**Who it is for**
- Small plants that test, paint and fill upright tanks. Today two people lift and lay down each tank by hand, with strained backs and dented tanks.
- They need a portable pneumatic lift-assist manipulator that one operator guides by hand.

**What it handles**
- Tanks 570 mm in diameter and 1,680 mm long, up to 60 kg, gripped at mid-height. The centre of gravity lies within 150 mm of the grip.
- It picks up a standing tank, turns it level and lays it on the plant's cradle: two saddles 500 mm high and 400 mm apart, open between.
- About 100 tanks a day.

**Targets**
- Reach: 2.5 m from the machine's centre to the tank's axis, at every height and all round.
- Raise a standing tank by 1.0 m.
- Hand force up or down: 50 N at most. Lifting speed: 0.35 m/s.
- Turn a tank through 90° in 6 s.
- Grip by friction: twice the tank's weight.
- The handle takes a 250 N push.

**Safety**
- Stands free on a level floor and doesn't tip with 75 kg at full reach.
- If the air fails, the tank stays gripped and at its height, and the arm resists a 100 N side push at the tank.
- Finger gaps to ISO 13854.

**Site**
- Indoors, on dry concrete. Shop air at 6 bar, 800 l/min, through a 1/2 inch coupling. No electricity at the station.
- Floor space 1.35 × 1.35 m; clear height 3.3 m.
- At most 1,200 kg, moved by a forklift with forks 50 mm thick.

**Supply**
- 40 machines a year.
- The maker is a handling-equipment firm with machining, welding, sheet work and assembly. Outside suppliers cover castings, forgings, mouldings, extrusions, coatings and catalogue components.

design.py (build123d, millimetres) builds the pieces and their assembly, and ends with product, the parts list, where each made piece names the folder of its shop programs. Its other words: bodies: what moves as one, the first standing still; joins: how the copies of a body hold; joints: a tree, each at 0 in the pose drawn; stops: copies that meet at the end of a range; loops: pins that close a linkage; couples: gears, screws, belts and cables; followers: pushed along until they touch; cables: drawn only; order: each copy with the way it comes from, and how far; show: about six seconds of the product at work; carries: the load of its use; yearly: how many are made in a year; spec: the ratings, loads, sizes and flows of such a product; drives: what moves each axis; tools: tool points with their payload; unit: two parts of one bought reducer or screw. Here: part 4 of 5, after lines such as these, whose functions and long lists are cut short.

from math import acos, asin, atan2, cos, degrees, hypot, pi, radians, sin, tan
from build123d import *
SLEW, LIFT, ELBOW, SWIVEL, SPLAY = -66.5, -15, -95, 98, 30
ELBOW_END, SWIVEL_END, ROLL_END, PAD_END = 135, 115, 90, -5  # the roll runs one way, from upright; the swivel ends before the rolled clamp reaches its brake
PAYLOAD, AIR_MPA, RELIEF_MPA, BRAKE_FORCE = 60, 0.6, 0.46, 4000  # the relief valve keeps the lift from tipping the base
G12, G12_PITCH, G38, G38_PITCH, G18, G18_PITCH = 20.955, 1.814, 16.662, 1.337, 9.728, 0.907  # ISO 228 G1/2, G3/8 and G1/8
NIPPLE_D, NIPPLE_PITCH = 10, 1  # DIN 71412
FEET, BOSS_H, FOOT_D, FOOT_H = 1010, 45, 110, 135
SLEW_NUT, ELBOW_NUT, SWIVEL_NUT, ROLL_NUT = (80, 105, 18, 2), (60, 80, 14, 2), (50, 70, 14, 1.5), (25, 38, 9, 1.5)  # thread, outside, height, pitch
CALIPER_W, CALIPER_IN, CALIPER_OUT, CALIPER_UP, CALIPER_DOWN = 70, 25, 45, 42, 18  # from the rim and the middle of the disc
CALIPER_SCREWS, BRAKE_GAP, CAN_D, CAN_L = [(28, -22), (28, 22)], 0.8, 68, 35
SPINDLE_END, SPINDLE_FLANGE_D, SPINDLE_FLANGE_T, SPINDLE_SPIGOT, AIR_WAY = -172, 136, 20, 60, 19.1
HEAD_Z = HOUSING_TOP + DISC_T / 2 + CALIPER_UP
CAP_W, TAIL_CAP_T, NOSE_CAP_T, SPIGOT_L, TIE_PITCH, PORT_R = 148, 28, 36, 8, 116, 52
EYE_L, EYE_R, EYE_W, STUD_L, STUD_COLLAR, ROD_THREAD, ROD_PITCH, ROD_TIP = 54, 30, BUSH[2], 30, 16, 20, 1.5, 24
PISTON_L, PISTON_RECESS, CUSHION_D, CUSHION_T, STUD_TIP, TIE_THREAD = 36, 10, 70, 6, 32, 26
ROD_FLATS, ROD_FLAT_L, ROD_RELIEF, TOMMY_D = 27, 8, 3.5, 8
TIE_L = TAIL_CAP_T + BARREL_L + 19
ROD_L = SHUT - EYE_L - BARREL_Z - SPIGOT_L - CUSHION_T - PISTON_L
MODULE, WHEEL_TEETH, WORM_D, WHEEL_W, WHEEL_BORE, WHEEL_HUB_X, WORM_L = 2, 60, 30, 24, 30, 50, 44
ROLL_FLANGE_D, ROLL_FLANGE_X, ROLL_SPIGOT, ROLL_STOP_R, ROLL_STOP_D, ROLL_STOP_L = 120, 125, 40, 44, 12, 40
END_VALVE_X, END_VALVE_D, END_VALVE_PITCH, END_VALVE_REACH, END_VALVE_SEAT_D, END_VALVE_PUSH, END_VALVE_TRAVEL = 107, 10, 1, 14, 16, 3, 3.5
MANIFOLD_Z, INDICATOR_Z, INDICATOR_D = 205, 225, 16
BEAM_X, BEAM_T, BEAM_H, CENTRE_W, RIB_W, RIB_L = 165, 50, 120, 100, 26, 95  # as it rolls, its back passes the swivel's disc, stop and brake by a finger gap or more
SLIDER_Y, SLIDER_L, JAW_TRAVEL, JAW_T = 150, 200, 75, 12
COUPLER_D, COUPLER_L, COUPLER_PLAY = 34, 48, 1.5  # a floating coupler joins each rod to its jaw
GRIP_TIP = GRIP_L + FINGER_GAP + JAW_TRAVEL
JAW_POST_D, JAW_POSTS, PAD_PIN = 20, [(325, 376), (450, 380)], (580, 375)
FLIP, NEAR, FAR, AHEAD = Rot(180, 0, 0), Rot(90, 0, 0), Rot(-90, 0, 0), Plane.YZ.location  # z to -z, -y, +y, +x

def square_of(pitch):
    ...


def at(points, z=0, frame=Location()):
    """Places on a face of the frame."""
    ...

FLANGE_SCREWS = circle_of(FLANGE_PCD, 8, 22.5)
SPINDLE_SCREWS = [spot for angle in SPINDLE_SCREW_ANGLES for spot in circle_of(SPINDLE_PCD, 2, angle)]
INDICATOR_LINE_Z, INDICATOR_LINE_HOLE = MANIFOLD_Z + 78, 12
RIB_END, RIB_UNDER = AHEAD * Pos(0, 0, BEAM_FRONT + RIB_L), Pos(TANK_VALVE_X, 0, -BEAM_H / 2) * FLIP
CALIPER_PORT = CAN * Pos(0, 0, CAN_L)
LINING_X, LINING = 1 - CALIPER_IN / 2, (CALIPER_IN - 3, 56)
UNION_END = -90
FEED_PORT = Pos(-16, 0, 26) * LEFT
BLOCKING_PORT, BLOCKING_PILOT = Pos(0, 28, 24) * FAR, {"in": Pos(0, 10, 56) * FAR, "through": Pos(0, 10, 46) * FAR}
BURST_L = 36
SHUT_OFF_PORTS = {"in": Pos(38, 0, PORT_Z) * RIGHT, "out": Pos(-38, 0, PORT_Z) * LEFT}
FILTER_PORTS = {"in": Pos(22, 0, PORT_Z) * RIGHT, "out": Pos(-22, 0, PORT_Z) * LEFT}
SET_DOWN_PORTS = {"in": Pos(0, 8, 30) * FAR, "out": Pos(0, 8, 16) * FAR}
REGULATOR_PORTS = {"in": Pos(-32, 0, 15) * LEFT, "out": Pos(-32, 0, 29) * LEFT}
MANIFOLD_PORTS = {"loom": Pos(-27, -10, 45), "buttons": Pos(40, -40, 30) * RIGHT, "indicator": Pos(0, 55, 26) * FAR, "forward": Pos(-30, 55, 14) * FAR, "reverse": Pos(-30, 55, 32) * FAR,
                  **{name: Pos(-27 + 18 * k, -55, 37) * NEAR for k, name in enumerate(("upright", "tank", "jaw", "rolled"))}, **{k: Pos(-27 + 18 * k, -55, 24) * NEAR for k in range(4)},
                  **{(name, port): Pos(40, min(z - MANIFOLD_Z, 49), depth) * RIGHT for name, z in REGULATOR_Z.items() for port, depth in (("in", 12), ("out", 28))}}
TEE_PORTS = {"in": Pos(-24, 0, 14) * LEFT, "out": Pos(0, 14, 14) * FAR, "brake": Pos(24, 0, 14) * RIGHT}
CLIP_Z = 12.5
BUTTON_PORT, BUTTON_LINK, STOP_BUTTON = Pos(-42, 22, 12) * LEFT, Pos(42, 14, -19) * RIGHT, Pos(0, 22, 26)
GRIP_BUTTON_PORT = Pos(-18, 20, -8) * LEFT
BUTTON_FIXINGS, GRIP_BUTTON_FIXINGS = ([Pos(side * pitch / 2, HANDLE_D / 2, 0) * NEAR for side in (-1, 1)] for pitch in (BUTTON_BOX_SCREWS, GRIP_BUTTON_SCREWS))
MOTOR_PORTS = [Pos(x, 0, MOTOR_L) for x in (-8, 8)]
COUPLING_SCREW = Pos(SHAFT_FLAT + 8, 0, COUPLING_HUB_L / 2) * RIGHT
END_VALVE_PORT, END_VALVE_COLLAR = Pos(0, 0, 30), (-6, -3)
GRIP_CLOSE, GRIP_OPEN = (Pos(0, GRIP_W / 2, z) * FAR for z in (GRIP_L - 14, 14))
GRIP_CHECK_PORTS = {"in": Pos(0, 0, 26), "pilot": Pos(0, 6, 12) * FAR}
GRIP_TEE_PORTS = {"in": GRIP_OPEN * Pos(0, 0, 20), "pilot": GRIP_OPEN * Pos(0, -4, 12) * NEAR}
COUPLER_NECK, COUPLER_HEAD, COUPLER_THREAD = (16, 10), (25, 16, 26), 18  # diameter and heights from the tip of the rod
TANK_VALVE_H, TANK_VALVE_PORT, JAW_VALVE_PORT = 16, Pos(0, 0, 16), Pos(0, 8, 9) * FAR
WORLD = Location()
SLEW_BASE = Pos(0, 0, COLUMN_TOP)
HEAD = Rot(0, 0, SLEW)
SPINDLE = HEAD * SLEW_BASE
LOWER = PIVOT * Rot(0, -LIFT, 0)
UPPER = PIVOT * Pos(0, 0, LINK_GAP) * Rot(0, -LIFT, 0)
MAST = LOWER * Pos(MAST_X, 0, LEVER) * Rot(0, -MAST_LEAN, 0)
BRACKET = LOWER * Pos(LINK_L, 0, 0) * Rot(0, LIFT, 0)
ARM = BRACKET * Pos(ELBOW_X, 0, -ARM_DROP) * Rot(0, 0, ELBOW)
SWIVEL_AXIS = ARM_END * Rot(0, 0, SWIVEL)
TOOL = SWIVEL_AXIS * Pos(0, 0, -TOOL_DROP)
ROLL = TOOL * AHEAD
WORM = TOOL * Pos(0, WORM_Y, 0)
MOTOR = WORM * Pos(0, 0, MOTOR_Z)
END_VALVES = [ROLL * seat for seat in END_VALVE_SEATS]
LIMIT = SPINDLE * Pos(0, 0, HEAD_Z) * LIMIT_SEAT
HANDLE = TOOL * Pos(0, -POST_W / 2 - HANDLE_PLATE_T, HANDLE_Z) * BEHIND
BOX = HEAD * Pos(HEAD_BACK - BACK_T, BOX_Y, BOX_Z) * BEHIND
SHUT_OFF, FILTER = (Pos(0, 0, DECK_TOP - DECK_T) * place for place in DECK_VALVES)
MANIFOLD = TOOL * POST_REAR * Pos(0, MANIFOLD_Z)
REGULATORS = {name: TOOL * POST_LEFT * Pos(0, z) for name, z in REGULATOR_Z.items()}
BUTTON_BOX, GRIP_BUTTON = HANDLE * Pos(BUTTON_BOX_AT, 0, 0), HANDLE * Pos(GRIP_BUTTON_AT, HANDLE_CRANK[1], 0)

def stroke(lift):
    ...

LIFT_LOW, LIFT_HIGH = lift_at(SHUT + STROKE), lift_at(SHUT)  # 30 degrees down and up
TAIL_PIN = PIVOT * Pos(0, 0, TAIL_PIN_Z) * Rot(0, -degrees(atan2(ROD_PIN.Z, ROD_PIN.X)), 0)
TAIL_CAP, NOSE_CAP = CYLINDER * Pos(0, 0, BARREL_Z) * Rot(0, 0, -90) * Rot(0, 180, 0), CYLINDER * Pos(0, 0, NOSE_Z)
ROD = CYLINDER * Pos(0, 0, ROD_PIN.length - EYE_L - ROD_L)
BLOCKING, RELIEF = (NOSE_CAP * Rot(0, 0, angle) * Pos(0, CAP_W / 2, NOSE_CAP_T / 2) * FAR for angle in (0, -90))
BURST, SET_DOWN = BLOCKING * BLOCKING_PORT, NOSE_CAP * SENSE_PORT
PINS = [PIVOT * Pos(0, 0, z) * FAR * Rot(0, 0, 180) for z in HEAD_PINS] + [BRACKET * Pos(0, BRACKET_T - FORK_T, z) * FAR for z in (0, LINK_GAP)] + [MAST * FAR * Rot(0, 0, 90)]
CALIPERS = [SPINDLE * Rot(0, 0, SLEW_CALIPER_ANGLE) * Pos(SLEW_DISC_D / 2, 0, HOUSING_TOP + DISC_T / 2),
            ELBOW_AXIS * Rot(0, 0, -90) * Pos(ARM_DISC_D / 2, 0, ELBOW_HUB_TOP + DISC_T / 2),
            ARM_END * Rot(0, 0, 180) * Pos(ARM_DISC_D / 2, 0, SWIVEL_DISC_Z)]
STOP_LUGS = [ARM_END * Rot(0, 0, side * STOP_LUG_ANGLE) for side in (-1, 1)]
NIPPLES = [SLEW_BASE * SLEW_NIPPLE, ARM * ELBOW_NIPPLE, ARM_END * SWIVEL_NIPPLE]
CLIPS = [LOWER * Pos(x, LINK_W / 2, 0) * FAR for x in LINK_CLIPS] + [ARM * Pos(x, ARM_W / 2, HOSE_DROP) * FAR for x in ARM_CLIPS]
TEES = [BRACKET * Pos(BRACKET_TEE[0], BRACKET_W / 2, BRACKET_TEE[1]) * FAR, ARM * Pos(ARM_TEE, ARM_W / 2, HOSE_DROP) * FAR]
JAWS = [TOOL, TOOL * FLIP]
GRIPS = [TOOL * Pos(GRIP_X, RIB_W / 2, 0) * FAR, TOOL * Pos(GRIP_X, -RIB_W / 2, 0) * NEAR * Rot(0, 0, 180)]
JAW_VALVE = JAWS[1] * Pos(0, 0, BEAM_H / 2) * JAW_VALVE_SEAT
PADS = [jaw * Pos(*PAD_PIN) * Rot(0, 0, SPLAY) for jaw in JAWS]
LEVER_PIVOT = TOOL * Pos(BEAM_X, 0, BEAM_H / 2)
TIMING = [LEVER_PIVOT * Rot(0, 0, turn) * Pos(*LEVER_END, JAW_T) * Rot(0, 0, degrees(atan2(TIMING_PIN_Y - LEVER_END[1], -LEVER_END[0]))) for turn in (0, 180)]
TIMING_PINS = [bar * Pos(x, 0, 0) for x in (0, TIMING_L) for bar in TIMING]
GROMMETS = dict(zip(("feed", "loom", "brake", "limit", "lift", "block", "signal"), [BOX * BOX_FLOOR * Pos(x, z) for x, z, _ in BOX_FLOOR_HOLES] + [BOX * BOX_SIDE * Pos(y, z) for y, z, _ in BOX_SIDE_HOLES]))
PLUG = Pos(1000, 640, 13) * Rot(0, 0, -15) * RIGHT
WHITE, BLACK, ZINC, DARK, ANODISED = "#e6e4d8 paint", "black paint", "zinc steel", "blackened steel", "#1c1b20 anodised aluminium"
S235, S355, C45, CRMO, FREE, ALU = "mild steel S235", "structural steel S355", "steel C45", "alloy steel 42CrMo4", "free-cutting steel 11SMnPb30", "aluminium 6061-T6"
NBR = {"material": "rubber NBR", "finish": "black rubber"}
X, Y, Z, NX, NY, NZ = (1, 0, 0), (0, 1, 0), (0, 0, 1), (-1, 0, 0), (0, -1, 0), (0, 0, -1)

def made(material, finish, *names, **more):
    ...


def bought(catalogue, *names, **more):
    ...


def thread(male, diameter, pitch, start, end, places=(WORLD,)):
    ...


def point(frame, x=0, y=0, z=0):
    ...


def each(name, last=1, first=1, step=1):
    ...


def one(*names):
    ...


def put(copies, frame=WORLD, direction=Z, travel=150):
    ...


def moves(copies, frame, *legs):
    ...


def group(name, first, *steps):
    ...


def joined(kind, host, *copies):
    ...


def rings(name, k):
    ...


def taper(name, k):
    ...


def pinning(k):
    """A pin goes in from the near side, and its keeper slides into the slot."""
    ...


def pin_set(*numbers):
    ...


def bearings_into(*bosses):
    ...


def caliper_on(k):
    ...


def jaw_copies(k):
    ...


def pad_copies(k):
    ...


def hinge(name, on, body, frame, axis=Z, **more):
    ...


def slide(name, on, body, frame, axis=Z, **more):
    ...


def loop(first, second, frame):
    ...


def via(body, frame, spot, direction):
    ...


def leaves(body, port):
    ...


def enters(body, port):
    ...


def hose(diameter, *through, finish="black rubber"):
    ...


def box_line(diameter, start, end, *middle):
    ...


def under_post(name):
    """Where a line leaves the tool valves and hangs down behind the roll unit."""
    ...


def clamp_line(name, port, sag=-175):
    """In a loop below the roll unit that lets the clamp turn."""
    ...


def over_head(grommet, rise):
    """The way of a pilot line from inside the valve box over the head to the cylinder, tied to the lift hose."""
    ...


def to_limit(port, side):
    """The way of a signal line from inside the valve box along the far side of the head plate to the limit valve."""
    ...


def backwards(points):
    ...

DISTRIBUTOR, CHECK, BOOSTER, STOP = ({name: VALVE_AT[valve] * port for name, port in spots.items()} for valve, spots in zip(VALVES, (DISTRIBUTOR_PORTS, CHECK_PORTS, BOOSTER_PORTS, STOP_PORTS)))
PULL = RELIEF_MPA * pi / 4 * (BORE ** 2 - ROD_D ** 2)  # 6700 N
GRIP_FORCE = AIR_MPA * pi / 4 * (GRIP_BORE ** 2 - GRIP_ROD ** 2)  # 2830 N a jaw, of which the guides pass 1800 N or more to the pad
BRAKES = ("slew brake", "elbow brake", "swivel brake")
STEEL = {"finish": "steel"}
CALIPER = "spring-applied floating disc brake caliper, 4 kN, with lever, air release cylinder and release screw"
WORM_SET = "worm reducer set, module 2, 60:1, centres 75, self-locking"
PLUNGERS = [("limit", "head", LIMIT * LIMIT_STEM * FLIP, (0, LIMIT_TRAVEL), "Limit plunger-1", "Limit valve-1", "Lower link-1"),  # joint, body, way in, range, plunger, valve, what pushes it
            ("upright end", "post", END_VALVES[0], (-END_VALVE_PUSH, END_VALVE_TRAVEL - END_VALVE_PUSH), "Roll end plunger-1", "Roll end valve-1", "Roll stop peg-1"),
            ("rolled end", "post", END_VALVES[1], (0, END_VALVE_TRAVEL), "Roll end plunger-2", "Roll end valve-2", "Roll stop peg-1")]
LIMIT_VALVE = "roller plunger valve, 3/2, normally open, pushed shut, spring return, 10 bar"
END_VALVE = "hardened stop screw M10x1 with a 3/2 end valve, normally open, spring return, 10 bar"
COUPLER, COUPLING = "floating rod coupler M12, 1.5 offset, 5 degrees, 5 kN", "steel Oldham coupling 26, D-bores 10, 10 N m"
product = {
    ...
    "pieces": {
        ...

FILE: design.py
        **made(S355, WHITE, "Slew housing", "Slew flange", "Head plate", "Near upright", "Far upright", "Back plate", "Lower link", "Upper link", "Link boss", "Mast packer", "Near mast bar", "Far mast bar", "Mast bridge",
               "Near bracket side", "Far bracket side", "Bracket front", "Elbow block", "Elbow caliper lug", "Swing tube", "Elbow hub", "Swivel hub", "Arm gusset", "Stop lug", "Swivel caliper pad", "Handlebar", "Eye spacer"),
        **made(S235, ZINC, "Keeper", "Catch plate", "Stop dog", "Worm cap", "Valve plate", "Timing lever", "Timing link", "Grease shield"),
        **made("stainless steel 430", "stainless steel", "Slew disc", "Elbow disc", "Swivel disc"),
        **made(C45, DARK, "Slew spindle", "Roll shaft", "Lever pivot", "Link pivot"),
        **made(C45, DARK, "Cylinder eye", threads=thread(False, ROD_THREAD, ROD_PITCH, 0, -ROD_TIP - 3, [Pos(EYE_L, 0, 0) * AHEAD])),
        **made(C45, DARK, "Tail stud", threads=thread(True, ROD_THREAD, ROD_PITCH, STUD_L - STUD_COLLAR - 3, -ROD_TIP) + thread(True, ROD_THREAD, ROD_PITCH, STUD_L + 3, STUD_L + STUD_TIP)),
        **made(CRMO, DARK, "Pivot pin", "Elbow spindle", "Swivel spindle"),
        **made(FREE, ZINC, "Pad pin", "Front spacer", "Rear spacer"), **made("acetal (POM)", "black plastic", "Pivot spacer"),
        **made(FREE, ZINC, "Tie rod", threads=thread(True, 10, 1.5, 0, TIE_THREAD) + thread(True, 10, 1.5, TIE_L - TIE_THREAD, TIE_L)),
        **made("hardened shaft steel", "steel", "Guide rod"),
        **made("hardened shaft steel", "chrome", "Piston rod", threads=thread(True, ROD_THREAD, ROD_PITCH, -PISTON_L, -ROD_RELIEF) + thread(True, ROD_THREAD, ROD_PITCH, ROD_L + 3, ROD_L + ROD_TIP)),
        **made("steel DC01", WHITE, "Valve box", "Valve box lid", "Column hatch"),
        **made(ALU, ANODISED, "Tail cap", threads=thread(False, ROD_THREAD, ROD_PITCH, -SPIGOT_L, TAIL_CAP_T)),
        **made(ALU, ANODISED, "Nose cap", threads=thread(False, 10, 1.5, 0, 23, at(square_of(TIE_PITCH)))),
        **made(ALU, "aluminium", "Piston", threads=thread(False, ROD_THREAD, ROD_PITCH, PISTON_RECESS, PISTON_L - 5)),
        **made(ALU, "aluminium", "Roll housing", "Roll cover", "Worm spacer", "Centre block", "Drive bar", "Jaw post"),
        **made(ALU, WHITE, "Slider", "Jaw plate", "Post", "Post cap", "Post foot"), **made("aluminium 5052-H32", WHITE, "Pad plate", "Pad rib"),
        **made("aluminium 6063-T6", "#6b5f52 anodised aluminium", "Barrel"),
        **made("rubber NBR", "#38222a rubber", "Pad rubber"), **made("rubber NBR", "black rubber", "Cushion"),

        **bought("ISO4017 M20x80", "Ballast bolt"), **bought("ISO4017 M20x55", "Column bolt"), **bought("ISO4017 M8x16", "Keeper screw"), **bought("ISO4017 M10x20", "Catch bolt"),
        **bought("ISO7089 M20", "Washer"), **bought("large washer ISO 7093 M10", "Lever washer", finish=ZINC), **bought("ISO4035 M24", "Foot nut"), **bought("ISO4035 M20x1.5", "Piston nut", "Eye nut"), **bought("ISO4032 M10", "Tie rod nut"), **bought("CLINCH M4", "Clinch nut"),
        **bought("ISO4762 M16x40", "Flange screw"), **bought("ISO4762 M12x40", "Spindle screw"), **bought("ISO4762 M12x35", "Rod screw"), **bought("ISO4762 M10x30", "Lug screw", "Lever screw"),
        **bought("ISO4762 M10x35", "Tool screw"), **bought("ISO4762 M10x40", "Elbow screw"),
        **bought("ISO4762 M8x55", "Centre screw"), **bought("ISO4762 M8x60", "Caliper screw"), **bought("ISO4762 M8x30", "Housing screw"), **bought("ISO4762 M8x25", "Link screw"), **bought("ISO4762 M8x140", "Grip cylinder screw"),
        **bought("ISO4762 M4x25", "Tee screw", "Tank valve screw", "Jaw valve screw", "Limit valve screw"), **bought("ISO4762 M5x20", "Cover screw"), **bought("ISO4762 M6x16", "Box screw", "Handle screw", "Worm cap screw"),
        **bought("ISO4762 M5x30", "Valve screw"), **bought("ISO4762 M5x16", "Motor screw"), **bought("ISO4026 M8x10", "Set screw"), **bought("ISO4026 M4x8", "Coupling screw"),
        **bought("ISO7380 M8x20", "Dog screw"), **bought("ISO7380 M8x25", "Jaw screw"), **bought("ISO7380 M8x16", "Disc screw"), **bought("ISO7380 M5x8", "Hatch screw"),
        **bought("ISO7380 M5x35", "Button box screw"), **bought("ISO7380 M5x12", "Cap screw"), **bought("ISO7380 M4x8", "Lid screw", "Clip screw"),
        **bought("ISO2338 8x24", "Housing dowel"),
        **{name: {"bought": f"hardened dowel ISO 8734 {size}", **STEEL, "material": "bearing steel 100Cr6"} for name, size in (("Elbow stop peg", "16x45"), ("Swivel stop peg", "16x50"), ("Roll stop peg", "12x40"))},
        **bought("slotted spring pin ISO 8752 8x20", "Dog pin", "Pad stop pin", finish=DARK, material="spring steel"), **bought("slotted spring pin ISO 8752 8x24", "Jaw pin", finish=DARK, material="spring steel"),
        **bought("thrust washer 16x30x1.5", "Thrust washer", finish="bronze", material="phosphor bronze"),
        **bought("parallel key DIN 6885 A 8x7x56", "Key", **STEEL),
        **bought("circlip DIN 472 62x2", "Circlip", finish=DARK, material="spring steel", flexible=True),
        **bought("rigid steel levelling foot M24, pad 110 fixed on its spindle", "Levelling foot", finish=DARK, threads=thread(True, 24, 3, 56, FOOT_H)),
        **{name: {"bought": f"lock nut M{size[0]}x{size[3]} with locking screws", **STEEL, "threads": thread(False, size[0], size[3], 0, size[2])}
           for name, size in (("Slew nut", SLEW_NUT), ("Elbow nut", ELBOW_NUT), ("Swivel nut", SWIVEL_NUT), ("Roll nut", ROLL_NUT))},

        **bought("tapered roller bearing 32016 X", "Slew bearing cup", "Slew bearing cone", **STEEL),
        **bought("tapered roller bearing 32012 X", "Elbow bearing cup", "Elbow bearing cone", **STEEL),
        **bought("tapered roller bearing 32010 X", "Swivel bearing cup", "Swivel bearing cone", **STEEL),
        **bought("sealed spherical roller bearing BS2-2206-2RS", "Pivot bearing outer", "Pivot bearing inner", **STEEL),
        **bought("ball bearing 6007-2RS", "Front bearing outer", "Front bearing inner", **STEEL),
        **bought("BEARING 6205", "Rear bearing outer", "Rear bearing inner"),
        **bought("angular contact ball bearing 7203 B-2RS", "Worm bearing outer", "Worm bearing inner", **STEEL),  # face to face; each bears a stall's thrust of 3.6 kN four times over
        **bought("shim ring DIN 988 28x40x0.5", "Worm shim", **STEEL),
        **bought("PTFE-lined bronze bush ISO 3547 30x34x40", "Plain bush", finish="bronze", material="phosphor bronze"),
        **bought("PTFE-lined bronze bush ISO 3547 32x36x30", "Rod bush", finish="bronze", material="phosphor bronze"),
        **bought("flanged bronze bush 20x23x9.5", "Pad bush", finish="bronze", material="phosphor bronze"),
        **bought("lip seal DIN 3760 95x125x12", "Slew seal", **NBR), **bought("lip seal DIN 3760 70x95x10", "Elbow seal", **NBR), **bought("lip seal DIN 3760 60x80x8", "Swivel seal", **NBR),
        **bought("cased rod seal 32x42x8", "Rod seal", **NBR), **bought("cased wiper 32x42x6", "Rod wiper", **NBR), **bought("low-friction piston seal 140x124x9.6", "Piston seal", **NBR),
        **bought("ORING 135x3", "Cap O-ring"), **bought("ORING 17x2.5", "Rod O-ring"),
        **bought("split PTFE wear band 140x12x1.5", "Wear band", material="PTFE", finish="#7a5b3a plastic", flexible=True),
        **bought("grommet for a 22 hole", "Feed grommet", **NBR), **bought("grommet for a 30 hole", "Loom grommet", **NBR),
        **bought("grommet for a 14 hole", "Line grommet", **NBR), **bought("grommet for a 26 hole", "Lift hose grommet", **NBR), **bought("grommet for a 12 hole", "Post grommet", **NBR),
        **bought("grommet for an 18 hole", "Limit grommet", **NBR), **bought("ribbed rubber plug for a 20 hole", "Link plug", material="rubber NBR", finish="#77746a rubber"),
        **bought("hand grip for 25 tube", "Hand grip", **NBR), **bought("hose clip 20", "Hose clip", finish=ZINC), **bought("ribbed rubber plug for an 18 bore", "Rod plug", **NBR),
        **bought("polyurethane buffer ring 16x40x20, 90 Shore A", "Stop buffer", material="TPU", finish="black rubber"),
        **bought("rubber buffer 20x8 with a steel M6x10 stud", "Back rest", **NBR, threads=thread(True, 6, 1, 0, -10)),

        **bought("grease nipple DIN 71412 A M10x1", "Grease nipple", finish=ZINC, threads=thread(True, NIPPLE_D, NIPPLE_PITCH, 0, -5.5)),

        **bought(CALIPER, "Brake caliper", finish="#1e2322 paint", material=ALU, grams=1100, threads=thread(False, 10, 1.5, CALIPER_UP, CALIPER_UP - 22, at(CALIPER_SCREWS))),
        **bought(CALIPER, "Brake piston", finish=DARK, grams=110),
        **bought("rotary union G1/2 for air, 10 bar", "Rotary union rotor", **STEEL, threads=thread(True, G12, G12_PITCH, 0, 14)),
        **bought("rotary union G1/2 for air, 10 bar", "Rotary union body", finish="brass", material="brass CW617N"),
        **bought("push-in elbow G1/2 to 10", "Feed elbow", finish="brass", material="brass CW617N", threads=thread(True, G12, G12_PITCH, 0, -14)),
        **bought("coupling plug 1/2 inch with hose tail", "Supply plug", finish="brass", material="brass CW617N"),
        **bought("pilot-operated blocking valve G3/8 with a tee on its pilot and manual release, 10 bar", "Blocking valve", finish="#55505c paint", material=ALU,
                 threads=thread(True, G38, G38_PITCH, 0, -10) + thread(False, G38, G38_PITCH, 0, -12, [BLOCKING_PORT])),
        **bought("hose burst valve G3/8, two-way flow fuse, shuts at 900 l/min", "Burst valve", finish="aluminium", material=ALU, threads=thread(True, G38, G38_PITCH, 0, -10)),
        **bought("safety relief valve G3/8, sealed at 4.6 bar, 2000 l/min", "Relief valve", finish="brass", material="brass CW617N", threads=thread(True, G38, G38_PITCH, 0, -10)),
        **bought("sintered silencer G3/8", "Silencer", finish="bronze", material="sintered bronze", threads=thread(True, G38, G38_PITCH, 0, -10)),
        **bought("lockable shut-off and dump valve G1/2, 10 bar", "Shut-off valve", finish="#c0281e paint", material=ALU, grams=350),
        **bought("air filter G1/2 with mist separator and automatic drain, 10 bar", "Air filter", finish="grey plastic", material=ALU, grams=380),
        **bought("distributor block with three outlets, 10 bar", "Distributor", finish="aluminium", material=ALU, grams=200),
        **bought("check valve, 10 bar", "Check valve", finish="aluminium", material=ALU, grams=200),
        **bought("air-piloted precision booster regulator, 0.1 to 8 bar", "Booster regulator", finish="aluminium", material=ALU, grams=420),
        **bought("precision pilot regulator with gauge and locking knob, 0.1 to 5 bar", "Pilot regulator", finish="aluminium", material=ALU, grams=160),
        **bought("screw-in pressure threshold valve G1/8, 3/2, open below its setting, 1 to 8 bar", "Set-down valve", finish="aluminium", material=ALU, threads=thread(True, G18, G18_PITCH, 0, -7)),
        **bought(LIMIT_VALVE, "Limit valve", finish="aluminium", material=ALU), **bought(LIMIT_VALVE, "Limit plunger", finish=DARK),
        **bought(END_VALVE, "Roll end valve", finish=DARK, material="bearing steel 100Cr6", threads=thread(True, END_VALVE_D, END_VALVE_PITCH, 0, 3 - END_VALVE_REACH)),
        **bought(END_VALVE, "Roll end plunger", **STEEL, material="bearing steel 100Cr6"),
        **bought("air-piloted stop and brake valve with multi-tube outlet, trips under 5 bar, delayed reset", "Stop valve", finish="aluminium", material=ALU, grams=300),
        **bought("multi-tube junction block", "Hose tee", finish="black plastic", material=ALU, grams=120),
        **bought("air-piloted valve island: two-hand grip with release interlock, balance selector, roll 5/3 with flow controls and end cut-offs, brakes", "Tool valves", finish="aluminium", material=ALU, grams=850),
        **bought("regulator with gauge, 0.5 to 8 bar", "Grip regulator", finish="aluminium", material=ALU, grams=160),
        **bought("pilot-operated check valve G1/8 with manual release, 10 bar", "Grip check valve", finish="aluminium", material=ALU, threads=thread(True, G18, G18_PITCH, 0, -7)),
        **bought("miniature 3/2 plunger valve, 10 bar", "Tank valve", finish="aluminium", material=ALU, grams=40),
        **bought("miniature 3/2 plunger valve, normally open, side port, 10 bar", "Jaw valve", finish="aluminium", material=ALU, grams=40),
        **bought("shrouded 3/2 push-button valve for a 25 handlebar", "Grip button", finish="black plastic", material="PA6-GF30", grams=50, threads=thread(False, 5, 0.8, 0, -13, GRIP_BUTTON_FIXINGS)),
        **bought("pneumatic indicator M16", "Grip indicator", finish="#1d3324 plastic", material="ABS", threads=thread(True, INDICATOR_D, 1, 0, -15)),
        **bought("pneumatic button box for a 25 handlebar", "Button box", finish="white plastic", material="PA6-GF30", grams=260,
                 threads=thread(False, 5, 0.8, 0, -13, BUTTON_FIXINGS) + thread(False, 12, 1, 0, -12, [STOP_BUTTON])),
        **bought("pneumatic stop button, latching", "Stop button", finish="#c0281e plastic", material="PA6", threads=thread(True, 12, 1, 0, -10)),
        **bought("reversible geared air vane motor, 0.1 kW, 5 N m at 200 rpm, 9 N m stalled", "Air motor", finish=DARK, grams=750),
        **bought("reversible geared air vane motor, 0.1 kW, 5 N m at 200 rpm, 9 N m stalled", "Air motor rotor", **STEEL, grams=300),
        **bought(COUPLING, "Coupling hub", finish=DARK, threads=thread(False, 4, 0.7, 0, -8, [COUPLING_SCREW])), **bought(COUPLING, "Coupling disc", finish="bronze", material="phosphor bronze"),
        **bought(COUPLER, "Coupler stud", finish=ZINC, threads=thread(True, 12, 1.75, 0, -16)), **bought(COUPLER, "Coupler case", finish=ZINC, threads=thread(False, 12, 1.75, COUPLER_L, COUPLER_L - COUPLER_THREAD)),
        **bought(WORM_SET, "Worm", **STEEL, material="case-hardening steel 16MnCr5"), **bought(WORM_SET, "Worm wheel", finish="bronze", material="phosphor bronze"),
        **bought("compact air cylinder ISO 21287, bore 80, stroke 75, rod extended by 15", "Grip cylinder", finish="#8d8f90 anodised aluminium", material=ALU, grams=1000,
                 threads=thread(False, G18, G18_PITCH, 0, -9, [GRIP_CLOSE])),
        **bought("compact air cylinder ISO 21287, bore 80, stroke 75, rod extended by 15", "Grip rod", finish="chrome", grams=430, threads=thread(False, 12, 1.75, GRIP_TIP, GRIP_TIP - 20)),
    },
    "bodies": {
        "base": one("Deck"),
        "head": [*one("Head plate", "Near upright", "Far upright", "Back plate", "Slew spindle", "Grease shield", "Slew nut", "Rotary union rotor", "Feed elbow", "Brake caliper", "Valve box", "Valve box lid", "Valve plate",
                      "Feed grommet", "Loom grommet", "Limit grommet", "Lift hose grommet", "Distributor", "Check valve", "Booster regulator", "Stop valve", "Limit valve"), *each("Limit valve screw", 2),
                 *each("Slew bearing cone", 2), *each("Spindle screw", 8), *each("Caliper screw", 2), *pin_set(1, 2, 3), *each("Pivot bearing inner", 4), *each("Eye spacer", 2),
                 *each("Line grommet", 3), *each("Box screw", 4), *each("Clinch nut", 4), *each("Lid screw", 4), *each("Valve screw", 12, 5)],
        "lower link": [*one("Lower link", "Near mast bar", "Far mast bar", "Mast bridge"), *each("Mast packer", 2), *each("Link boss", 3, 1, 2), *pin_set(6), *each("Eye spacer", 4, 3), *each("Hose clip", 3), *each("Clip screw", 3),
                       *(f"{name}-{k}" for name in ("Circlip", "Pivot bearing outer", "Pivot spacer") for k in (1, 2, 5, 6))],
        "upper link": ["Upper link-1", *each("Link plug", 3), *each("Link boss", 4, 2, 2), *(f"{name}-{k}" for name in ("Circlip", "Pivot bearing outer", "Pivot spacer") for k in (3, 4, 7, 8))],
        "cylinder": [*one("Barrel", "Tail cap", "Nose cap", "Tail stud", "Eye nut", "Cylinder eye", "Plain bush", "Rod bush", "Rod seal", "Rod wiper", "Blocking valve", "Burst valve", "Relief valve", "Set-down valve", "Silencer"),
                     *each("Cap O-ring", 2), *each("Tie rod", 4), *each("Tie rod nut", 4)],
        "piston": [*one("Piston rod", "Piston", "Piston nut", "Rod O-ring", "Piston seal", "Wear band"), *each("Cushion", 2), "Cylinder eye-2", "Plain bush-2"],
        "elbow bracket": [*one("Near bracket side", "Far bracket side", "Bracket front", "Elbow block", "Elbow caliper lug", "Elbow spindle", "Elbow nut", "Catch plate", "Catch bolt", "Elbow stop peg", "Stop buffer", "Hose tee"),
                          "Brake caliper-2", *each("Lug screw", 2), *each("Elbow screw", 8), *each("Elbow bearing cone", 2), *pin_set(4, 5), *each("Pivot bearing inner", 8, 5), *each("Tee screw", 2)],
        "swing arm": [*one("Swing tube", "Elbow hub", "Swivel hub", "Arm gusset", "Swivel caliper pad", "Elbow disc", "Stop dog", "Elbow cap", "Swivel cap", "Elbow seal", "Swivel seal"), "Brake caliper-3", "Hose tee-2",
                      *each("Elbow bearing cup", 2), *each("Swivel bearing cup", 2), *each("Disc screw", 12, 7), *each("Dog screw", 2), *each("Dog pin", 2), *each("Cap screw", 8), *each("Caliper screw", 4, 3),
                      *each("Stop lug", 2), *each("Grease nipple", 3, 2), *each("Hose clip", 5, 4), *each("Clip screw", 5, 4), *each("Tee screw", 4, 3)],
        "post": [*one("Post", "Post cap", "Post foot", "Swivel spindle", "Swivel nut", "Swivel disc", "Swivel stop peg", "Handle plate", "Handlebar", "Hand grip", "Button box", "Stop button", "Grip button", "Tool valves", "Grip regulator",
                      "Grip indicator", "Post grommet", "Roll housing", "Roll cover", "Front bearing outer", "Rear bearing outer", "Worm cap", "Air motor"), "Catch plate-2", "Catch bolt-2", "Stop buffer-2", *each("Pilot regulator", 2),
                 *each("Swivel bearing cone", 2), *each("Tool screw", 6), *each("Handle screw", 4), *each("Button box screw", 4), *each("Valve screw", 22, 13), *each("Housing screw", 4), *each("Housing dowel", 2),
                 *each("Cover screw", 8), *each("Worm bearing outer", 2), *each("Worm spacer", 2), *each("Worm shim", 2), *each("Worm cap screw", 2), *each("Motor screw", 2), *each("Roll end valve", 2)],
        "worm": [*one("Worm", "Air motor rotor", "Coupling disc"), *each("Coupling hub", 2), *each("Coupling screw", 2), *each("Worm bearing inner", 2)],
        "clamp": [*one("Centre block", "Roll shaft", "Roll stop peg", "Front bearing inner", "Rear bearing inner", "Front spacer", "Rear spacer", "Roll nut", "Key", "Worm wheel", "Lever pivot", "Lever washer", "Lever screw", "Tank valve"),
                  *each("Centre screw", 4), *each("Guide rod", 2), *each("Rod plug", 4), *each("Set screw", 4), *each("Grip cylinder", 2), *each("Grip cylinder screw", 8), *each("Grip check valve", 2), *each("Back rest", 2), *each("Tank valve screw", 2)],
        "right jaw": jaw_copies(1), "left jaw": [*jaw_copies(2), "Jaw valve-1", *each("Jaw valve screw", 2)], "right pad": pad_copies(1), "left pad": pad_copies(2),
        "timing lever": ["Timing lever-1", *each("Link pivot", 2), *each("Link screw", 2), *each("Thrust washer", 2)], "right timing link": ["Timing link-1"], "left timing link": ["Timing link-2"],
        **{f"{name} piston": [f"Brake piston-{k}"] for k, name in enumerate(BRAKES, 1)},
        **{f"{name} plunger": [plunger] for name, *_, plunger, _, _ in PLUNGERS},
    },
    "joins": [
        # Welds are fillets, MAG in steel and TIG in aluminium. Rod, piston, stud, coupler, tool-screw, catch-bolt, end-valve and link-screw threads are set with locking adhesive, and pipe threads with sealant.
        # Wrapped bushes, spring pins, clinch nuts and seal cases are sold over size and drawn at the size of their seats
        *joined("weld", "Deck-1", *each("Foot boss", 4)), *joined("weld", "Column-1", "Foot plate-1", "Column flange-1", *each("Gusset", 4)), *joined("weld", "Foot plate-1", *each("Gusset", 4)),
        *joined("weld", "Slew housing-1", "Slew flange-1"), *joined("weld", "Head plate-1", "Near upright-1", "Far upright-1"), *joined("weld", "Back plate-1", "Near upright-1", "Far upright-1"),
        *joined("weld", "Lower link-1", "Link boss-1", "Link boss-3", *each("Mast packer", 2)), *joined("weld", "Upper link-1", "Link boss-2", "Link boss-4"),
        *joined("weld", "Near mast bar-1", "Mast packer-1", "Mast bridge-1"), *joined("weld", "Far mast bar-1", "Mast packer-2", "Mast bridge-1"),
        *joined("weld", "Near bracket side-1", "Elbow block-1", "Bracket front-1", "Elbow caliper lug-1"), *joined("weld", "Far bracket side-1", "Elbow block-1", "Bracket front-1"),
        *joined("weld", "Swing tube-1", "Elbow hub-1", "Swivel hub-1", "Arm gusset-1", "Swivel caliper pad-1"), ["Arm gusset-1", "Elbow hub-1", "weld"], *joined("weld", "Swivel hub-1", *each("Stop lug", 2)),
        *([f"Eye spacer-{k}", fork, "weld"] for k, fork in enumerate(one("Far upright", "Near upright", "Far mast bar", "Near mast bar"), 1)),
        *joined("weld", "Post-1", "Post cap-1", "Post foot-1"), ["Handlebar-1", "Handle plate-1", "weld"],
        *([f"Pad rib-{k}", f"Pad plate-{(k + 1) // 2}", "weld"] for k in range(1, 5)), *([f"Pad rubber-{k}", f"Pad plate-{k}", "glue"] for k in (1, 2)), ["Hand grip-1", "Handlebar-1", "press"],
        *joined("press", "Slew housing-1", "Slew seal-1", *each("Slew bearing cup", 2)), *joined("press", "Elbow hub-1", "Elbow seal-1", *each("Elbow bearing cup", 2)),
        *joined("press", "Swivel hub-1", "Swivel seal-1", *each("Swivel bearing cup", 2)), *([f"Pivot bearing outer-{k}", f"Link boss-{(k + 1) // 2}", "press"] for k in range(1, 9)),
        ["Elbow bearing cone-1", "Elbow spindle-1", "press"], *([f"Pivot spacer-{k}", f"Link boss-{(k + 1) // 2}", "press"] for k in range(1, 9)),
        *([f"Circlip-{k}", f"Link boss-{(k + 1) // 2}", "snap"] for k in range(1, 9)),
        *joined("press", "Valve box-1", *each("Clinch nut", 4)), *joined("press", "Nose cap-1", *one("Rod bush", "Rod seal", "Rod wiper")), *([f"Plain bush-{k}", f"Cylinder eye-{k}", "press"] for k in (1, 2)),
        *joined("press", "Elbow stop peg-1", "Elbow block-1", "Stop buffer-1"), *joined("press", "Swivel stop peg-1", "Post cap-1", "Stop buffer-2"),
        *joined("press", "Guide rod-1", "Rod plug-1", "Rod plug-4"), *joined("press", "Guide rod-2", "Rod plug-2", "Rod plug-3"), *joined("press", "Stop dog-1", *each("Dog pin", 2)), *joined("glue", "Piston-1", *each("Cushion", 2)),
        *joined("press", "Upper link-1", *each("Link plug", 3)),
        *joined("press", "Roll housing-1", *each("Housing dowel", 2)), ["Front bearing outer-1", "Roll cover-1", "press"], *joined("press", "Roll shaft-1", "Roll stop peg-1", "Key-1"), *joined("press", "Worm-1", *each("Worm bearing inner", 2)),
        *([f"Plain bush-{k}", f"Slider-{(k + 1) // 4}", "press"] for k in range(3, 11)), *([f"Pad stop pin-{k}", f"Jaw plate-{k}", "press"] for k in range(1, 5)),
        *([f"Jaw pin-{k}", f"Jaw plate-{(k + 1) // 2}", "press"] for k in range(1, 9)), *([f"Pad bush-{k}", f"Pad rib-{k}", "press"] for k in range(1, 5)),
    ],
    "joints": [
        hinge("slew", "base", "head", SPINDLE),
        hinge("lift", "head", "lower link", LOWER, NY, range=[LIFT_LOW - LIFT, LIFT_HIGH - LIFT]),
        hinge("upper pivot", "head", "upper link", UPPER, NY),
        hinge("bracket pivot", "lower link", "elbow bracket", BRACKET, NY),
        hinge("tail pivot", "head", "cylinder", TAIL_PIN, NY),
        slide("stroke", "cylinder", "piston", ROD, range=[stroke(LIFT_HIGH), stroke(LIFT_LOW)]),
        hinge("elbow", "elbow bracket", "swing arm", ARM, range=[-ELBOW_END - ELBOW, ELBOW_END - ELBOW]),
        hinge("swivel", "swing arm", "post", SWIVEL_AXIS, range=[-SWIVEL_END - SWIVEL, SWIVEL_END - SWIVEL]),
        hinge("roll", "post", "clamp", ROLL, range=[0, ROLL_END]),
        hinge("worm", "post", "worm", WORM),
        slide("grip", "clamp", "right jaw", JAWS[0] * Pos(BEAM_X, SLIDER_Y), NY, range=[0, JAW_TRAVEL]),
        slide("left grip", "clamp", "left jaw", JAWS[1] * Pos(BEAM_X, SLIDER_Y), NY),
        hinge("timing", "clamp", "timing lever", LEVER_PIVOT),
        hinge("right timing", "timing lever", "right timing link", TIMING[0]),
        hinge("left timing", "timing lever", "left timing link", TIMING[1]),
        hinge("right pad", "right jaw", "right pad", PADS[0], NZ, range=[0, SPLAY - PAD_END], holds_by="load"),
        hinge("left pad", "left jaw", "left pad", PADS[1], NZ, range=[0, SPLAY - PAD_END], holds_by="load"),
        *(slide(name, body, f"{name} piston", place * Pos(LINING_X, 0, 20), NZ, range=[0, BRAKE_GAP]) for name, body, place in zip(BRAKES, ("head", "elbow bracket", "swing arm"), CALIPERS)),
        *(slide(name, body, f"{name} plunger", place, range=list(travel)) for name, body, place, travel, *_ in PLUNGERS),
    ],
    "followers": [{"joint": name, "between": [plunger, cam], "toward": -1} for name, *_, plunger, _, cam in PLUNGERS],
    "loops": [loop("upper link", "elbow bracket", PINS[4]), loop("piston", "lower link", PINS[5]), loop("right timing link", "right jaw", TIMING_PINS[2]), loop("left timing link", "left jaw", TIMING_PINS[3])],
    "couples": [{"follows": "worm", "drive": "roll", "ratio": WHEEL_TEETH, "between": ["Worm-1", "Worm wheel-1"], "unit": True}],  # a bought worm and wheel in a housing made here, drawn as their pitch cylinders
    "stops": [
        *({"joint": joint, "at": value, "between": pair} for angle, pair in ((LIFT_LOW, ["Cushion-2", "Nose cap-1"]), (LIFT_HIGH, ["Cushion-1", "Tail cap-1"])) for joint, value in (("lift", angle - LIFT), ("stroke", stroke(angle)))),
        *({"joint": "elbow", "at": side * ELBOW_END - ELBOW, "between": ["Stop dog-1", "Stop buffer-1"]} for side in (-1, 1)),
        *({"joint": "swivel", "at": side * SWIVEL_END - SWIVEL, "between": ["Stop buffer-2", f"Stop lug-{k}"]} for k, side in enumerate((-1, 1), 1)),
        *({"joint": "roll", "at": end, "between": ["Roll stop peg-1", f"Roll end valve-{k}"]} for k, end in enumerate((0, ROLL_END), 1)),
        *({"joint": name, "at": end, "between": [plunger, valve]} for name, _, _, travel, plunger, valve, _ in PLUNGERS for end in travel),
        *({"joint": "grip", "at": end, "between": ["Grip rod-1", "Grip cylinder-1"]} for end in (0, JAW_TRAVEL)),
        *({"joint": name, "at": end, "between": [f"Pad rib-{2 * k - 1}", f"Pad stop pin-{2 * k - 1}"]} for k, name in enumerate(("right pad", "left pad"), 1) for end in (0, SPLAY - PAD_END)),
        *({"joint": name, "at": 0, "between": [f"Brake piston-{k}", f"Brake caliper-{k}"]} for k, name in enumerate(BRAKES, 1)),
        *({"joint": name, "at": BRAKE_GAP, "between": [f"Brake piston-{k}", name.capitalize().replace("brake", "disc-1")]} for k, name in enumerate(BRAKES, 1)),
    ],
    "drives": [
        {"joint": "stroke", "by": ["Barrel-1", "Piston-1"], "rated": round(PULL), "peak": round(PULL), "speed": 140},  # at the relief pressure: 2400 to 2800 N m and about 20 degrees a second at the lift pivot
        {"joint": "roll", "by": ["Air motor-1", "Air motor rotor-1"], "rated": 120, "peak": 215, "speed": 20},  # 60:1 at 40%; the worm holds the load with the air off
        {"joint": "grip", "by": ["Grip cylinder-1", "Grip rod-1"], "rated": round(GRIP_FORCE), "peak": round(GRIP_FORCE), "speed": 50},
        {"joint": "left grip", "by": ["Grip cylinder-2", "Grip rod-2"], "rated": round(GRIP_FORCE), "peak": round(GRIP_FORCE), "speed": 50},
        *({"joint": name, "by": [f"Brake caliper-{k}", f"Brake piston-{k}"], "rated": BRAKE_FORCE, "peak": BRAKE_FORCE, "speed": 10} for k, name in enumerate(BRAKES, 1)),  # 430 N m on the slew, 310 on the others
    ],
    "tools": [{"on": "Centre block-1", "at": point(TOOL, PAD_PIN[0]), "payload_kg": PAYLOAD}],
    # The circuit is all air: one rail, dry shop air at 6 bar, 700 l/min while lifting at full speed: supply plug, shut-off valve, filter, column, rotary union, spindle, distributor.
    # The distributor feeds the stop valve, its trip port and through it the loom, so the shut-off valve dumps them all. Only the booster lies behind the check valve, and it bleeds that tube down.
    # Lift: the selector in the tool valves sends the empty or the loaded regulator's pressure up the loom to the booster; then lift hose, burst valve, blocking valve, cylinder.
    # The burst valve traps the air if the hose fails or the arm runs away. The relief valve, on the cylinder itself, opens before the lift can tip the base.
    # Blocking, relief and set-down valves screw into the nose cap: no tube carries the air that the blocking valve traps.
    # Grip: both grip buttons together close the jaws. The selector gives the loaded pressure only once the tank valve is pressed and the grip pressure has built up.
    # Release: both buttons, held, bleed the lift slowly to the empty pressure; let go with the jaws still shut, they bring the loaded pressure back. The jaws open only on the set-down signal,
    # which is stop-line air that has passed three valves in a row, so a broken tube gives none: the set-down valve, open under 3 bar in the cylinder, which a hanging tank keeps above that;
    # the limit valve, shut over the last 35 of the lift, where the cushion would carry the tank; and the jaw valve, shut if the lower jaw lands before the tank.
    # A check valve on each grip cylinder holds the tank if a line fails.
    # Roll: the rocker's pilot air for each direction passes the end valve of that direction, so the motor is cut 1 degree before the peg reaches its stop, upright or rolled.
    # The three calipers hang on the brake line, which holds them off; springs set them when it is vented. Slew, elbow and swivel are moved by hand.
    # Loom: supply, balance pressure, set-down signal, brake line and stop line. It and the leads of the buttons and of the tank, jaw and end valves are bundles of tubes, each drawn as its sheath
    # Tool valves: two lines to each regulator, to the roll motor and to each grip cylinder, and a lead each to the tank valve, the jaw valve, the end valves, the indicator and the button box.
    # The stop button, or a supply under 5 bar at the trip port, vents the stop line while the 4 bar that carry the tank still stand: the blocking valve shuts, the brakes set,
    # the roll valve centres and the grip stays shut. The stop valve resets only when the booster has come up again. Lift and grip cylinders are let down by their manual releases.
    "cables": [
        hose(20, via("base", PLUG, (0, 0, 0), NZ), via("base", WORLD, (680, 690, 10), (-1, 0, 0)), enters("base", SHUT_OFF * SHUT_OFF_PORTS["in"])),
        hose(20, leaves("base", SHUT_OFF * SHUT_OFF_PORTS["out"]), enters("base", FILTER * FILTER_PORTS["in"])),
        hose(20, leaves("base", FILTER * FILTER_PORTS["out"]), via("base", WORLD, (50, 560, 90), (-0.35, -0.3, -0.9)), via("base", WORLD, (0, 400, 10), NY), via("base", WORLD, (0, 130, 12), NY),
             via("base", WORLD, (0, 0, 130), Z), via("base", SLEW_BASE, (0, 0, SPINDLE_END + UNION_END), Z)),
        hose(10, leaves("head", SPINDLE * Pos(0, 0, HEAD_Z + 10) * FEED_PORT), via("head", HEAD, (-55, 1, 1898), (-1, 0.1, 0.1)), via("head", HEAD, (-98, 40, 1925), (-0.1, 0.6, 0.8)),
             via("head", GROMMETS["feed"], (0, 0, 30), NZ), enters("head", DISTRIBUTOR["in"])),
        box_line(8, DISTRIBUTOR["stop"], STOP["in"], ((-64, 72, 90), NY)), box_line(4, DISTRIBUTOR["trip"], STOP["trip"], ((-41, 58, 80), NY)),
        box_line(10, DISTRIBUTOR["main"], CHECK["in"]), box_line(10, CHECK["out"], BOOSTER["in"], ((49, 43, 95), NY), ((47, -48, 95), NY)),
        box_line(4, STOP["pilot"], BOOSTER["pilot"], ((-4, 15, 16), X)),
        hose(16, leaves("head", BOOSTER["out"]), via("head", GROMMETS["lift"], (0, 0, 6), Z), via("head", HEAD, (-100, -92, 2170), Z), via("head", HEAD, (-85, -62, 2470), (0.1, 0.05, 1)),
             via("head", HEAD, (20, -50, 2580), (1, 0.05, 0)), via("cylinder", TAIL_PIN, (330, -10, 160), (1, 0.1, -0.15)), enters("cylinder", BURST * Pos(0, 0, BURST_L))),
        hose(4, leaves("head", STOP["block"]), *over_head(GROMMETS["block"], 13), enters("cylinder", BLOCKING * BLOCKING_PILOT["in"])),
        hose(4, leaves("cylinder", BLOCKING * BLOCKING_PILOT["through"]), via("cylinder", BLOCKING, (22, 38, 40), (1, 0, -0.4)), enters("cylinder", SET_DOWN * SET_DOWN_PORTS["in"])),
        hose(4, leaves("cylinder", SET_DOWN * SET_DOWN_PORTS["out"]), *backwards(over_head(GROMMETS["signal"], 19)), via("head", BOX, (5, -30, 78), NY), *to_limit("in", -1)),
        hose(4, *backwards(to_limit("out", 1)), enters("head", STOP["signal"])),
        hose(6, leaves("head", STOP["brake"]), via("head", GROMMETS["brake"], (0, 0, 20), Z), via("head", HEAD, (-125, 20, 1870), (0.1, -1, -0.2)), via("head", HEAD, (-40, -140, 1845), (1, -0.8, 0)),
             via("head", HEAD, (150, -225, 1835), X), enters("head", CALIPERS[0] * CALIPER_PORT)),
        hose(20, leaves("head", STOP["loom"]), via("head", GROMMETS["loom"], (0, 0, 20), Z), via("head", HEAD, (-10, 125, 1895), (1, 0.3, 0)), via("head", HEAD, (150, 150, 1915), (1, -0.2, 0.15)),
             *(via("lower link", place, (x, 0, CLIP_Z), X) for place in CLIPS[:3] for x in (-12, 12)), via("lower link", LOWER, (930, 95, 0), (1, 0.7, 0)), via("lower link", LOWER, (1100, 165, -25), (1, 0, -0.25)),
             enters("elbow bracket", TEES[0] * TEE_PORTS["in"])),
        hose(6, leaves("elbow bracket", TEES[0] * TEE_PORTS["brake"]), via("elbow bracket", BRACKET, (95, 40, -80), (0, -1, -0.1)), via("elbow bracket", BRACKET, (95, -100, -95), (0, -1, -0.15)),
             via("elbow bracket", BRACKET, (60, -232, -130), (-1, 0, -0.3)), enters("elbow bracket", CALIPERS[1] * CALIPER_PORT)),
        hose(20, leaves("elbow bracket", TEES[0] * TEE_PORTS["out"]), via("elbow bracket", BRACKET, (5, 160, -190), (-0.15, 0.55, -1)), via("elbow bracket", BRACKET, (20, 200, -380), (0.3, -0.1, -1)),
             via("swing arm", ARM, (-115, 55, -262), (1, 0.35, 0)), via("swing arm", ARM, (-10, 80, -150), (0.55, 0, 0.85)), via("swing arm", ARM, (120, 58, -35), (1, -0.25, 0.1)),
             *(via("swing arm", place, (x, 0, CLIP_Z), X) for place in CLIPS[3:] for x in (-15, 15)), enters("swing arm", TEES[1] * TEE_PORTS["in"])),
        hose(6, leaves("swing arm", TEES[1] * TEE_PORTS["brake"]), enters("swing arm", CALIPERS[2] * CALIPER_PORT)),
        hose(20, leaves("swing arm", TEES[1] * TEE_PORTS["out"]), via("swing arm", ARM, (745, 10, -205), (0.65, -0.35, -0.65)), via("post", TOOL, (-130, 205, 178), (-0.9, -0.45, -0.1)), via("post", TOOL, (-195, 115, 182), (0, -1, 0.15)),
             enters("post", MANIFOLD * MANIFOLD_PORTS["loom"])),
        *(hose(6, leaves("post", MANIFOLD * MANIFOLD_PORTS[name]), via("post", TOOL, spot, (0.7, 0.7, 0)), enters("post", MOTOR * port)) for name, port, spot in zip(("forward", "reverse"), MOTOR_PORTS, ((-46, 63, 290), (-50, 72, 301)))),
        *(hose(6, leaves("post", MANIFOLD * MANIFOLD_PORTS[name, port]), enters("post", unit * place)) for name, unit in REGULATORS.items() for port, place in REGULATOR_PORTS.items()),
        hose(4, leaves("post", MANIFOLD * MANIFOLD_PORTS["indicator"]), via("post", TOOL, (-54, 0, INDICATOR_LINE_Z), X), via("post", TOOL, (-36, 0, INDICATOR_LINE_Z), X), via("post", TOOL, (26, 0, INDICATOR_Z), X)),
        hose(10, leaves("post", MANIFOLD * MANIFOLD_PORTS["buttons"]), enters("post", BUTTON_BOX * BUTTON_PORT)),
        hose(6, leaves("post", BUTTON_BOX * BUTTON_LINK), via("post", HANDLE, (330, -50, -19), (0.26, -0.97, 0)), enters("post", GRIP_BUTTON * GRIP_BUTTON_PORT)),
        *(clamp_line(k, barrel * GRIP_CLOSE * GRIP_CHECK_PORTS["in"]) for k, barrel in zip((0, 3), GRIPS)), *(clamp_line(k, barrel * GRIP_TEE_PORTS["in"]) for k, barrel in zip((1, 2), GRIPS)),
        *(hose(4, leaves("clamp", barrel * GRIP_TEE_PORTS["pilot"]), enters("clamp", barrel * GRIP_CLOSE * GRIP_CHECK_PORTS["pilot"])) for barrel in GRIPS),
        clamp_line("tank", TOOL * RIB_UNDER * TANK_VALVE_PORT, -185),
        hose(6, *under_post("jaw"), via("post", TOOL, (30, -10, -205), (1, -0.25, 0)), via("clamp", TOOL, (150, -80, -125), (0.6, -0.7, 0.3)), via("left jaw", JAWS[1], (290, 325, 88), (1, 0.6, -0.05)), enters("left jaw", JAW_VALVE * JAW_VALVE_PORT)),
        hose(6, leaves("post", MANIFOLD * MANIFOLD_PORTS["upright"]), via("post", TOOL, (-82, 85, 65), (0.25, 0.9, -0.5)), via("post", TOOL, (10, 130, ROLL_STOP_R), X), enters("post", END_VALVES[0] * END_VALVE_PORT)),
        hose(6, leaves("post", MANIFOLD * MANIFOLD_PORTS["rolled"]), via("post", TOOL, (-82, -55, -20), NZ), via("post", TOOL, (10, -55, -105), X), enters("post", END_VALVES[1] * END_VALVE_PORT)),
    ],
    "order": [
        group("deck", "Deck-1", put(each("Foot boss", 4), WORLD, NZ, 60), put("Ballast plate-1", WORLD, NZ, 80), put("Ballast plate-2", WORLD, NZ, 80), put("Ballast plate-3", WORLD, NZ, 80), put(each("Washer", 4), WORLD, NZ, 20), put(each("Ballast bolt", 4), WORLD, NZ, 90),
              *(step for k in range(1, 5) for step in (group(f"foot {k}", f"Levelling foot-{k}", put(f"Foot nut-{k}")), put(f"@foot {k}", WORLD, NZ, 80)))),
        put("@deck"), put(one("Shut-off valve", "Air filter"), WORLD, Y, 60), put(each("Valve screw", 4), WORLD, Y, 60),
        group("column", "Foot plate-1", put("Column-1"), *(put(f"Gusset-{k + 1}", Rot(0, 0, 45 + 90 * k), X) for k in range(4)), put("Column flange-1")),
        put("@column"), put(each("Washer", 12, 5), travel=20), put(each("Column bolt", 8), travel=70),

        group("slew joint", "Slew housing-1", put("Slew flange-1", WORLD, NZ, 200), put("Grease nipple-1", NIPPLES[0], Z, 20), put(taper("Slew", 1), travel=60), put("Slew seal-1", travel=30), put("Slew disc-1", travel=30),
              put(each("Disc screw", 6), travel=30), put("Slew spindle-1", travel=330), put(taper("Slew", 2), WORLD, NZ, 80), put("Grease shield-1", WORLD, NZ, 50), put("Slew nut-1", WORLD, NZ, 50),
              put(one("Rotary union rotor", "Rotary union body"), WORLD, NZ, 40), put("Feed elbow-1", travel=40)),
        put("@slew joint", travel=300), *(moves(f"Flange screw-{k}", FLIP, (0, 0, 60), (x, y, 0)) for k, (x, y) in enumerate(FLANGE_SCREWS, 1)),
        group("head", "Head plate-1", put("Near upright-1"), put("Far upright-1"), put(each("Eye spacer", 2)), put("Back plate-1", HEAD, NX)),
        put("@head", travel=80), *(moves(f"Spindle screw-{k}", HEAD, (0, 0, 42), (3 * x, 0, 0)) for k, (x, _) in enumerate(SPINDLE_SCREWS, 1)), *caliper_on(1),
        put(one("Limit valve", "Limit plunger"), LIMIT, Z, 40), put(each("Limit valve screw", 2), LIMIT, Z, 40),
        put("Column hatch-1", WORLD, Y, 60), put(each("Hatch screw", 2), WORLD, Y, 20),

        group("lower link", "Lower link-1", put(each("Link boss", 3, 1, 2), LOWER, NY), put("Mast packer-1", LOWER, NY), put("Mast packer-2", LOWER, Y), put("Near mast bar-1", LOWER, NY), put("Far mast bar-1", LOWER, Y),
              put(each("Eye spacer", 4, 3), MAST), put("Mast bridge-1", MAST), *bearings_into(1, 3), put(each("Hose clip", 3), LOWER, Y, 40), put(each("Clip screw", 3), LOWER, Y, 40)),
        put("@lower link", LOWER, X, 200), *pinning(1),

        group("upper link", "Upper link-1", put(each("Link boss", 4, 2, 2), UPPER, NY), *bearings_into(2, 4), put(each("Link plug", 3), UPPER, NY, 20)),
        put("@upper link", UPPER, X, 1450), *pinning(2),

        # The elbow is built on the bench. A sleeve through the hub backs the upper cone while the spindle is pressed into it.
        group("elbow disc", "Elbow disc-1", put("Stop dog-1", travel=30), put(each("Dog pin", 2), travel=50), put(each("Dog screw", 2), WORLD, NZ, 30)),
        group("elbow bracket", "Elbow block-1", put("Near bracket side-1", BRACKET, NY), put("Far bracket side-1", BRACKET, Y), put("Bracket front-1", BRACKET, X), put("Elbow caliper lug-1", BRACKET, NY),
              put("Elbow stop peg-1", WORLD, NZ, 60), put("Stop buffer-1", WORLD, NZ, 30), put("Hose tee-1", BRACKET, Y, 40), put(each("Tee screw", 2), BRACKET, Y, 40)),
        group("swing arm", "Swing tube-1", put("Elbow hub-1", ARM, NX), put("Swivel hub-1", ARM, X), put("Arm gusset-1", WORLD, NZ), *(put(f"Stop lug-{k}", lug, X, 60) for k, lug in enumerate(STOP_LUGS, 1)),
              put("Swivel caliper pad-1", WORLD, NZ), put(taper("Elbow", 1), travel=60), put("Elbow seal-1", travel=30), put("@elbow disc", travel=30), put(each("Disc screw", 12, 7), travel=30),
              put("Elbow spindle-1", travel=190), put(taper("Elbow", 2), WORLD, NZ, 80), put("Elbow nut-1", WORLD, NZ, 50), put("Catch plate-1", WORLD, NZ, 30), put("Catch bolt-1", WORLD, NZ, 50),
              put("Elbow cap-1", WORLD, NZ, 20), put(each("Cap screw", 4), WORLD, NZ, 30), put("Grease nipple-2", ARM, NY, 20), put("@elbow bracket", travel=60), put(each("Elbow screw", 8), travel=450), *caliper_on(2),
              put(taper("Swivel", 2), WORLD, NZ, 50), put("Swivel seal-1", WORLD, NZ, 30), put([*each("Hose clip", 5, 4), "Hose tee-2"], ARM, Y, 40), put([*each("Clip screw", 5, 4), *each("Tee screw", 4, 3)], ARM, Y, 40)),
        put("@swing arm", BRACKET, X, 200), *pinning(4), *pinning(5),

        group("piston", "Piston rod-1", put("Rod O-ring-1", ROD, NZ, 40), put("Piston-1", ROD, NZ, 50), put("Piston nut-1", ROD, NZ, 30), put("Piston seal-1", ROD, Z, 540), put("Wear band-1", ROD, NZ, 30),
              put("Cushion-1", ROD, NZ, 20), put("Cushion-2", ROD, Z, 540)),
        *(group(f"eye {k}", f"Cylinder eye-{k}", put(f"Plain bush-{k}", TAIL_PIN, NY, 60)) for k in (1, 2)),
        group("tail cap", "Tail cap-1", put("Cap O-ring-1", ROD, Z, 20), put("Tail stud-1", ROD, NZ, 50), put("Silencer-1", TAIL_CAP, Y, 30)),
        group("cylinder", "Nose cap-1", put("Rod bush-1", ROD, NZ, 50), put("Rod seal-1", ROD, NZ, 20), put("Rod wiper-1", ROD, Z, 20), put("Cap O-ring-2", ROD, NZ, 20), put("@piston", ROD, NZ, 450),
              put("Barrel-1", ROD, NZ, 500), put(each("Tie rod", 4), ROD, NZ, 560), put("@tail cap", ROD, NZ, 60), put(each("Tie rod nut", 4), ROD, NZ, 30), put("Eye nut-1", ROD, NZ, 50), put("@eye 1", ROD, NZ, 40),
              put("Blocking valve-1", BLOCKING, Z, 30), put("Burst valve-1", BURST, Z, 20), put("Relief valve-1", RELIEF, Z, 30), put("Set-down valve-1", SET_DOWN, Z, 30)),
        moves("@cylinder", TAIL_PIN, (-25, 0, 0), (0, 0, 300)), put("@eye 2", ROD, Z, 150),
        *pinning(3), *pinning(6),

        group("valve box", "Valve box-1", put(each("Clinch nut", 2), BOX, Y, 20), put(each("Clinch nut", 4, 3), BOX, NY, 20),
              *(put(copy, place, Z, 20) for copy, place in zip((*one("Feed grommet", "Loom grommet", "Line grommet", "Limit grommet", "Lift hose grommet"), *each("Line grommet", 3, 2)), GROMMETS.values()))),
        put("@valve box", BOX), put("Valve plate-1", BOX), put(each("Box screw", 4), BOX),
        put(one("Distributor", "Check valve", "Booster regulator", "Stop valve"), BOX), put(each("Valve screw", 12, 5), BOX),
        put("Valve box lid-1", BOX, Z, 50), put(each("Lid screw", 2), BOX, NY, 20), put(each("Lid screw", 4, 3), BOX, Y, 20),

        group("roll cover", "Roll cover-1", put(rings("Front bearing", 1), ROLL, NZ, 85)),
